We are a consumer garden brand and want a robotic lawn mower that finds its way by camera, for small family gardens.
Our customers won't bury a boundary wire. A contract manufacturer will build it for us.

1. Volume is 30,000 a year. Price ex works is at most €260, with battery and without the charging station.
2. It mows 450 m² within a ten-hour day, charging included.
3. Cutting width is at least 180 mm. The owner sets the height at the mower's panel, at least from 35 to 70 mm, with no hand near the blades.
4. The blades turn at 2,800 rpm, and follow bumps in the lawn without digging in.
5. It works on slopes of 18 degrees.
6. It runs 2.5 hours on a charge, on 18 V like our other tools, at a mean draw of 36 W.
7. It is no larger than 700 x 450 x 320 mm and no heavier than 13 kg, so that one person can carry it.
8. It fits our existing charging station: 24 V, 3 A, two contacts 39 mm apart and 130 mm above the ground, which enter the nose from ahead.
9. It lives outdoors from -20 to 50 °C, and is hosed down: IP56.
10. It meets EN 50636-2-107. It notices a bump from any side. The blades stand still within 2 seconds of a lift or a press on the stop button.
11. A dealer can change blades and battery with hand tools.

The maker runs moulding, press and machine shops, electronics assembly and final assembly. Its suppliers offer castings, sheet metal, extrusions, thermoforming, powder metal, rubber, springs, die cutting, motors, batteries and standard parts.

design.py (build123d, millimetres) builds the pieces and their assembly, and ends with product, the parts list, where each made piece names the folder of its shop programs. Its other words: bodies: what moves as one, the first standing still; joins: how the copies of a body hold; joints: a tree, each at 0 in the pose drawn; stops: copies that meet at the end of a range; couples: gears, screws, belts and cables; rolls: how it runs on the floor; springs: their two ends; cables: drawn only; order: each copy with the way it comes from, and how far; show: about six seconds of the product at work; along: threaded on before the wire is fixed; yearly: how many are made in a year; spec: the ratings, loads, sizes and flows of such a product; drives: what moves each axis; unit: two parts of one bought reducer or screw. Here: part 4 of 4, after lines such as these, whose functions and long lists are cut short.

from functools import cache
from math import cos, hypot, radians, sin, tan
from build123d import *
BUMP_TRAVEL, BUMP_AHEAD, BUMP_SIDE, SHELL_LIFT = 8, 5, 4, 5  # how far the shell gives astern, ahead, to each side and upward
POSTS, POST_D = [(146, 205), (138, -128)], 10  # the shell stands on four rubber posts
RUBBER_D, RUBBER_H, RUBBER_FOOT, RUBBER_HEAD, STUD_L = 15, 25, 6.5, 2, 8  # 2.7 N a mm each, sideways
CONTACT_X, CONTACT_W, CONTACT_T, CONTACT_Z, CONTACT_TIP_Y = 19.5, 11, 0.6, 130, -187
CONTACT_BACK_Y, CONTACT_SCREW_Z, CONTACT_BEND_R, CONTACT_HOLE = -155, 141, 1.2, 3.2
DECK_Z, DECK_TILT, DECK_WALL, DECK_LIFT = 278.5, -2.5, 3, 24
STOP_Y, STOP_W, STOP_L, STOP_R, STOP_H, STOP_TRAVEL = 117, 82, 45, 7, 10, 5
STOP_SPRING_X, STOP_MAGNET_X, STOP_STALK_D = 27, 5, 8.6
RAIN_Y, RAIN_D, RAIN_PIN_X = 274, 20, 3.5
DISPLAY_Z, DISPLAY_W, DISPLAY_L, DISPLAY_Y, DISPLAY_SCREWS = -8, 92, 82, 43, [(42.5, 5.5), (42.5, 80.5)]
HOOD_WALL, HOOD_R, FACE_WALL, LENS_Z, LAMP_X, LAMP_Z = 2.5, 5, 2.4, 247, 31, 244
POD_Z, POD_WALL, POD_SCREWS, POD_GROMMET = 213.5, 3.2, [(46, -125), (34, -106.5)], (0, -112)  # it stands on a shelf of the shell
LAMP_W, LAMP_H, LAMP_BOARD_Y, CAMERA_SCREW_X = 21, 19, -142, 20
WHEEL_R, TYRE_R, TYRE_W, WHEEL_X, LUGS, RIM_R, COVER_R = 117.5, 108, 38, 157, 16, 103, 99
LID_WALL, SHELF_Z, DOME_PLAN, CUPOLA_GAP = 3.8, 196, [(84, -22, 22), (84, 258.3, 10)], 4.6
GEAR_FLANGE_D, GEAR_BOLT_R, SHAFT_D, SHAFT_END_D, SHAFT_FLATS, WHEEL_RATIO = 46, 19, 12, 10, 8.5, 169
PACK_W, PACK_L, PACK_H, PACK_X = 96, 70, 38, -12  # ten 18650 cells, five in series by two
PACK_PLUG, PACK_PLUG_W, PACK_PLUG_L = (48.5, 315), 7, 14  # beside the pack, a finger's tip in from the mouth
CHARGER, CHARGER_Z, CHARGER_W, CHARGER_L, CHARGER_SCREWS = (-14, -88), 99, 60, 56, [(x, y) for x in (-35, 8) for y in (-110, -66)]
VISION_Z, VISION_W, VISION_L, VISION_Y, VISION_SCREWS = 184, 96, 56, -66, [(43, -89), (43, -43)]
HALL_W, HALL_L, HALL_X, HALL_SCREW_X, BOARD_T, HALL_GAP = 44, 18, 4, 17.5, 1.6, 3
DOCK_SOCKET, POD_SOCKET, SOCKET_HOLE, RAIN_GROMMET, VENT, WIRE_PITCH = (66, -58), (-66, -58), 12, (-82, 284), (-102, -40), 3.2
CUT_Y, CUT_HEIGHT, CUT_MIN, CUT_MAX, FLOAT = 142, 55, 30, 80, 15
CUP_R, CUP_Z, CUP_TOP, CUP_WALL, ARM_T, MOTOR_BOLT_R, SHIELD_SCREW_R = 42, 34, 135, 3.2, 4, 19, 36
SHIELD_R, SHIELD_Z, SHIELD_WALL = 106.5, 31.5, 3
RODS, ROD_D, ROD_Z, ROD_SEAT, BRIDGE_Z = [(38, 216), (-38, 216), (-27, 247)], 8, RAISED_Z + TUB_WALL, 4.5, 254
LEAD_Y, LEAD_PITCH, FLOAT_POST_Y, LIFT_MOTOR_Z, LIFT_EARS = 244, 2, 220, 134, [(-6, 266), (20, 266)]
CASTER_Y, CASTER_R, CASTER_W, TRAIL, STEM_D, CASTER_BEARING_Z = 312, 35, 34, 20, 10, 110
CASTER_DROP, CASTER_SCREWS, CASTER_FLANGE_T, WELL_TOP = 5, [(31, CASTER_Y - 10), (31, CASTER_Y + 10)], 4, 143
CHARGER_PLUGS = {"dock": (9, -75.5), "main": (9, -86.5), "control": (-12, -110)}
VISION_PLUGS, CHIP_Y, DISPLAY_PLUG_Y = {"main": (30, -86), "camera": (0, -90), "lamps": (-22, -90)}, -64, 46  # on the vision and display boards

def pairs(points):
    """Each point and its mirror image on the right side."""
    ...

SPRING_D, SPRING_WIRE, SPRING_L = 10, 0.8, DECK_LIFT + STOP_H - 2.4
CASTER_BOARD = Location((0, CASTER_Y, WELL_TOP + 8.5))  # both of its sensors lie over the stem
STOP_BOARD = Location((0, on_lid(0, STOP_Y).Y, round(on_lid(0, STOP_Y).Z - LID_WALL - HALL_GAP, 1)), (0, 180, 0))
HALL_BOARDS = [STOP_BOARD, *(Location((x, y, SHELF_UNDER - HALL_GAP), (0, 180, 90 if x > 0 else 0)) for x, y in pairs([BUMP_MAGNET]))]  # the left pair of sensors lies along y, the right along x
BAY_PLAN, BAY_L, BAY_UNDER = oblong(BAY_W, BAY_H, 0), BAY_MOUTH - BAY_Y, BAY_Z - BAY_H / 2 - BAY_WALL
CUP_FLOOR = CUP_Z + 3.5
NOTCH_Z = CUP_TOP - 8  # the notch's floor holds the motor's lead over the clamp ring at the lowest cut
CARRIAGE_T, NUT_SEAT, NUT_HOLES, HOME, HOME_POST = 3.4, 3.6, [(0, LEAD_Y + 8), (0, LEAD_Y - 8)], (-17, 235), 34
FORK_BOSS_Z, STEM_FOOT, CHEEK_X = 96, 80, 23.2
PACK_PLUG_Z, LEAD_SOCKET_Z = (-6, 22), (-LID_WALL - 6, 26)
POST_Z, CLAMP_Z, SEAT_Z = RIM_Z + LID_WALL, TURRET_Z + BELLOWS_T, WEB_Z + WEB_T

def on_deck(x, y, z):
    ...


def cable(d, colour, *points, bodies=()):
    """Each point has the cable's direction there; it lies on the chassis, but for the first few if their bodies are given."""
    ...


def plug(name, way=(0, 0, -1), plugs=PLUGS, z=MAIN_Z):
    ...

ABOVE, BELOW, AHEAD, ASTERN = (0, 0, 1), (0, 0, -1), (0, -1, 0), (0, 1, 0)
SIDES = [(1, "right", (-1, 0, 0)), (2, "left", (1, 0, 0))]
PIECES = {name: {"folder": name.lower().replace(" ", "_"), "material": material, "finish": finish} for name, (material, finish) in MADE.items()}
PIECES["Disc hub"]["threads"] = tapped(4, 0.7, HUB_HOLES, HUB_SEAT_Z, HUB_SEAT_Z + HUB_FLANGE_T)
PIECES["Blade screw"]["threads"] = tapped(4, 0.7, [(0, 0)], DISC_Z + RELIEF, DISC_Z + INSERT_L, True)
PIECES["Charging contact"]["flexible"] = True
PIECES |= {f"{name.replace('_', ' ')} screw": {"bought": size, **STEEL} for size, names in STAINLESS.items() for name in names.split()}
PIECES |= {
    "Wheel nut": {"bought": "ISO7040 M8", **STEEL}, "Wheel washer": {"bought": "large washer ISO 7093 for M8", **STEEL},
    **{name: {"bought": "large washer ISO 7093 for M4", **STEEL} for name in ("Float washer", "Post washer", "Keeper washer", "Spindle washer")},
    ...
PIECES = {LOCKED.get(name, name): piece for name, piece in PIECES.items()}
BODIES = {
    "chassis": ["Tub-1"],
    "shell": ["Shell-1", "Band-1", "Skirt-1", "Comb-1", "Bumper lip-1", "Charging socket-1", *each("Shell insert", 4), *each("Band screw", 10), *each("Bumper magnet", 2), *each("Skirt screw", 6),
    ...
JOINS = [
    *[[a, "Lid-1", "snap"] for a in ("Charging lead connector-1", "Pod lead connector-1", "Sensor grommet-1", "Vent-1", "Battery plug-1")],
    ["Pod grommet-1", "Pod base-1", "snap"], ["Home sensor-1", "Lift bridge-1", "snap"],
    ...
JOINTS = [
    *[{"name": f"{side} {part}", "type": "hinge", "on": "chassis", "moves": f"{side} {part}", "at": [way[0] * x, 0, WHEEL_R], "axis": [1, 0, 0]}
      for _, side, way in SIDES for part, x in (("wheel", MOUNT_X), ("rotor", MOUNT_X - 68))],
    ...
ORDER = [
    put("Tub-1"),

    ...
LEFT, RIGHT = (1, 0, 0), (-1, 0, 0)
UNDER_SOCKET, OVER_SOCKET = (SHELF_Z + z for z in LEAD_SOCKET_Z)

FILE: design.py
def in_hall_plug(at):
    """Where a lead leaves a Hall board."""
    return tuple((at * Pos(0, -HALL_L / 2 + 2, BOARD_T + 1.8)).position), tuple(-at.y_axis.direction)


CABLES = [
    cable(4.5, "red rubber", ((PACK_X + PACK_W / 2, 270, 198), (0.8, 1, 0.2)), ((PACK_PLUG[0], 296, 205), (0, 1, -0.1)), ((*PACK_PLUG, BAY_UNDER + PACK_PLUG_Z[1]), BELOW)),
    cable(4.5, "red rubber", ((*PACK_PLUG, BAY_UNDER + PACK_PLUG_Z[0]), BELOW), ((63, 308, 138), (1, -0.5, -0.3)), ((100, 247, 164), (0.2, -1, 0.1)), ((106, 142, 168), AHEAD), ((105, 20, 174), AHEAD),
          ((105, -60, 174), AHEAD), ((72, -108, 168), RIGHT), ((38, -75, 172), (-0.2, 1, 0)), plug("battery")),
    *[cable(2.2, colour, ((x, CONTACT_BACK_Y + 1.8, CONTACT_SCREW_Z + 3), ABOVE), ((x + 14, -156, 178), (1, 0.1, 0.8)), ((84 + dx, -136, 203), (1, 0.6, 0.1)), ((112 + dx, -70, 208), ASTERN),
            ((114 + dx, 60, 206), ASTERN), ((105, 76 + dx, 220), (-0.6, 0, 1)), ((98 - dx, 56, 232), AHEAD), ((96 - dx, -20, 236), (-0.2, -1, 0)), ((DOCK_SOCKET[0] - dx, DOCK_SOCKET[1], OVER_SOCKET), BELOW), bodies=["shell"])
      for x, dx, colour in ((CONTACT_X, WIRE_PITCH / 2, "red rubber"), (-CONTACT_X, -WIRE_PITCH / 2, "black rubber"))],
    cable(3.5, "black rubber", ((*DOCK_SOCKET, UNDER_SOCKET), BELOW), ((76, -76, 150), (0.4, -0.6, -1)), ((98, -108, 120), (0, -1, -0.4)), ((66, -122, 98), RIGHT), ((44, -98, 110), (0, 1, 0.9)),
          ((24, -73, 134), (-1, 0.2, -0.2)), plug("dock", BELOW, CHARGER_PLUGS, CHARGER_Z)),
    cable(3.5, "black rubber", plug("main", ABOVE, CHARGER_PLUGS, CHARGER_Z), ((30, -88, 150), (1, 0.2, 1)), ((54, -65, 176), (0.2, 1, -0.1)), plug("charge")),
    cable(3, "grey rubber", plug("control", ABOVE, CHARGER_PLUGS, CHARGER_Z), ((20, -110, 140), (1, 0, 0.5)), ((76, -61, 168), (0, 1, 0.1)), plug("charge control")),
    *[cable(4.5, "black rubber", ((s * 52, -18, WHEEL_R), (s * 0.5, -1, 0)), ((s * 80, -34, 124), (s, 0, 0.3)), ((s * 109, -28, 151), (0, 0.3, 1)), ((s * 92, -4, 173), (-s, 0.9, -0.2)), plug(f"{side} motor"))
      for _, side, (s, _, _) in SIDES],
    cable(5, "black rubber", ((0, CUT_Y - 12, CUT_HEIGHT + CUP_FLOOR + 60), ABOVE), ((0, CUT_Y - CUP_R, CUT_HEIGHT + NOTCH_Z + 3), AHEAD), ((-17, 58, 187), (-1, -0.7, -0.5)), plug("blade motor"), bodies=["cutter"] * 2),
    cable(3.5, "black rubber", ((72, LEAD_Y, LIFT_MOTOR_Z + 11), LEFT), ((98, 220, 150), AHEAD), ((100, 142, 152), AHEAD), ((62, 82, 174), (-1, -0.8, 0)), plug("lift motor")),
    cable(2, "white rubber", ((HOME[0], HOME[1] + 4, BRIDGE_Z - 3.5), ASTERN), ((-4, 253, BRIDGE_Z - 7), LEFT), ((40, 248, 220), (0.5, 0, -1)), ((80, 246, 170), (1, -0.2, -0.6)), ((106, 220, 154), AHEAD),
          ((107, 142, 152), AHEAD), ((80, 80, 168), (-1, -1, 0)), plug("home")),
    cable(3.5, "grey rubber", in_hall_plug(CASTER_BOARD), ((60, 282, 152), (1, -0.5, 0)), ((111, 220, 149), AHEAD), ((113, 142, 149), AHEAD), ((96, 60, 168), (-0.5, -1, 0)), plug("caster")),
    cable(3.5, "grey rubber", (on_deck(0, DISPLAY_PLUG_Y, DISPLAY_Z - BOARD_T), BELOW), ((0, DISPLAY_PLUG_Y, 243), BELOW), ((36, 30, 224), (1, -0.6, 0)), ((72, -6, 214), (0, -0.3, -1)), ((30, 4, 194), (-1, 0.8, 0)), plug("display")),
    cable(3.5, "grey rubber", in_hall_plug(STOP_BOARD), ((-20, 60, 232), (-0.3, -1, 0)), ((-50, -13, 227), RIGHT), ((-72, 32, 207), (0.1, 1, -0.3)), plug("stop")),
    cable(3.5, "grey rubber", in_hall_plug(HALL_BOARDS[1]), ((64, -81, 180), (-0.3, 1, -0.4)), ((56, -20, 182), (0, 1, 0.2)), ((43, 17, 203), (0.1, 1, -0.2)), ((62, 32, 184), (1, -0.5, -0.8)), ((72, -8, 174), AHEAD), plug("left bumper")),
    cable(3.5, "grey rubber", in_hall_plug(HALL_BOARDS[2]), ((-73, -117, 177), (1, -0.1, -0.3)), ((-53, -90, 164), ASTERN), ((-46, -8, 178), (-0.1, 1, 0.1)), ((-65, 9, 181), RIGHT), ((-83, -10, 180), AHEAD), plug("right bumper")),
    cable(3.5, "grey rubber", ((-VISION_PLUGS["main"][0], VISION_PLUGS["main"][1], VISION_Z - BOARD_T), BELOW), ((-30, -66, 160), ASTERN), ((-14, -10, 171), (0.3, 1, 0.4)), ((-17, 28, 203), (-1, 0, 0.6)),
          ((-40, -11, 192), (0.1, -1, -0.6)), plug("vision")),
    *[cable(2.5, colour, start, ((POD_GROMMET[0] + dx, POD_GROMMET[1], POD_Z + 9), BELOW), ((POD_GROMMET[0] + dx, POD_GROMMET[1], POD_Z - 1), BELOW), ((dx, -100, 200), ASTERN), ((24 + dx, -66, 208), (0.3, 1, 0.1)),
            ((0, -36 + dx, 210), RIGHT), ((-30 - dx, -62, 221), (0, -1, 0.4)), ((-50, -84 + dx, 240), (-1, 0.2, 0.3)), ((POD_SOCKET[0] + dx, POD_SOCKET[1], OVER_SOCKET), BELOW), bodies=["shell"] * 4)
      for start, dx, colour in ((((0, LAMP_BOARD_Y + BOARD_T + 9, LENS_Z - 4), ASTERN), -WIRE_PITCH / 2, "grey rubber"), (((30, LAMP_BOARD_Y + BOARD_T, LENS_Z - 6), ASTERN), WIRE_PITCH / 2, "white rubber"))],
    *[cable(2.5, colour, ((POD_SOCKET[0] + dx, POD_SOCKET[1], UNDER_SOCKET), BELOW), ((-62 + dx, -79, 171), (0.2, -1, 0.2)), ((-25, -113 + dx, 182), (1, 0, -0.2)), ((-VISION_PLUGS[name][0], -93, VISION_Z - BOARD_T - 1.4), ASTERN))
      for name, dx, colour in (("camera", WIRE_PITCH / 2, "grey rubber"), ("lamps", -WIRE_PITCH / 2, "white rubber"))],
    cable(3, "black rubber", (on_deck(0, RAIN_Y, -11.5), (-0.5, 0, -1)), ((-40, 290, 240), (-1, 0, -0.3)), ((*RAIN_GROMMET, SHELF_Z + 3), BELOW), ((*RAIN_GROMMET, SHELF_Z - 7), BELOW), ((-98, 250, 154), (-0.3, -1, 0)),
          ((-104, 142, 152), AHEAD), ((-112, 41, 169), (0, -1, 0.2)), ((-93, 18, 174), (1, 0.1, -0.2)), plug("rain")),
]

product = {
    "name": "Robotic lawn mower with camera", "yearly": 30000,
    "pieces": PIECES, "bodies": BODIES, "joins": JOINS, "joints": JOINTS, "order": ORDER, "cables": CABLES,
    "stops": [{"joint": "disc float", "at": 0, "between": ["Motor cup-1", "Lift carriage-1"]}, {"joint": "disc float", "at": FLOAT, "between": ["Motor cup-1", "Float washer-1"]},
              {"joint": "stop", "at": 0, "between": ["Stop button-1", "Deck-1"]}, {"joint": "stop", "at": STOP_TRAVEL, "between": ["Stop button-1", "Lid-1"]},
              {"joint": "caster swivel.slide", "at": 0, "between": ["Caster stem-1", "Caster bearing-1"]}, {"joint": "caster swivel.slide", "at": CASTER_DROP, "between": ["Stem clip-1", "Caster housing-1"]},
              *[{"joint": joint, "at": at, "between": [copy, "Lid-1"]} for joint, at, copy in (
                  ("shell lift", 0, "Post foot-1"), ("shell lift", SHELL_LIFT, "Post washer-1"), ("bumper", -BUMP_AHEAD, "Post rubber-1"), ("bumper", BUMP_TRAVEL, "Post rubber-1"),
                  ("bumper sideways", -BUMP_SIDE, "Post head-1"), ("bumper sideways", BUMP_SIDE, "Post head-2"))]],
    "couples": [*[{"follows": f"{side} rotor", "drive": f"{side} wheel", "ratio": WHEEL_RATIO, "between": [f"Wheel motor rotor-{k}", f"Gearbox output-{k}"], "unit": True} for k, side, _ in SIDES],
                {"follows": "lead screw", "drive": "cutting height", "ratio": -360 / LEAD_PITCH, "between": ["Lead screw-1", "Lead nut-1"], "unit": True}],
    "drives": [*[{"joint": f"{side} wheel", "by": [f"Wheel motor stator-{k}", f"Wheel motor rotor-{k}"], "rated": 3, "peak": 4.5, "speed": round(5000 * 6 / WHEEL_RATIO)} for k, side, _ in SIDES],
               {"joint": "cutting height", "by": ["Lift motor-1", "Lift motor output-1"], "rated": 50, "peak": 100, "speed": 3},
               {"joint": "blade spindle", "by": ["Blade motor stator-1", "Blade motor rotor-1"], "rated": 0.17, "peak": 0.3, "speed": 16800}],
    "springs": [{"copy": f"Stop spring-{k}", "from": ["chassis", on_deck(x, STOP_Y, -DECK_LIFT)], "to": ["stop button", on_deck(x, STOP_Y, SPRING_L - DECK_LIFT)]}
                for k, x in ((1, STOP_SPRING_X), (2, -STOP_SPRING_X))]
    + [{"copy": "Caster spring-1", "from": ["caster fork", (0, CASTER_Y, FORK_BOSS_Z)], "to": ["chassis", (0, CASTER_Y, CASTER_BEARING_Z)]}]
    + [{"copy": f"Post rubber-{k}", "from": ["post feet", (x, y, POST_Z + RUBBER_FOOT)], "to": ["shell", (x, y, POST_Z + RUBBER_H - RUBBER_HEAD)]} for k, (x, y) in enumerate(pairs(POSTS), 1)]
    + [{"copy": "Bellows-1", "from": ["cutter", (0, CUT_Y, CUT_HEIGHT + SHIELD_Z)], "to": ["chassis", (0, CUT_Y, CLAMP_Z)]}],
    "rolls": {"along": AHEAD, "wheels": [["right wheel", "Tyre-1"], ["left wheel", "Tyre-2"], ["caster roll", "Caster wheel-1"]]},
    "show": [{"move": {"cutting height": CUT_MAX - CUT_HEIGHT}, "seconds": 1}, {"move": {"cutting height": CUT_MIN - CUT_HEIGHT, "blade spindle": 720, "skid plate": -720}, "seconds": 1.5},
             {"move": {"roll": 600, "blade spindle": 4320, "skid plate": -4320}, "seconds": 3, "steady": True}, {"move": {"stop": STOP_TRAVEL}, "seconds": 0.4}, {"move": {"stop": 0}, "seconds": 0.3}],
    "spec": {"size": [617, 408, 288], "grams": 11500, "volts": 18, "watts": 36, "run_hours": 2.5, "ip": 56, "use": "outdoor", "celsius": [-20, 50], "rpm": 2800},
}
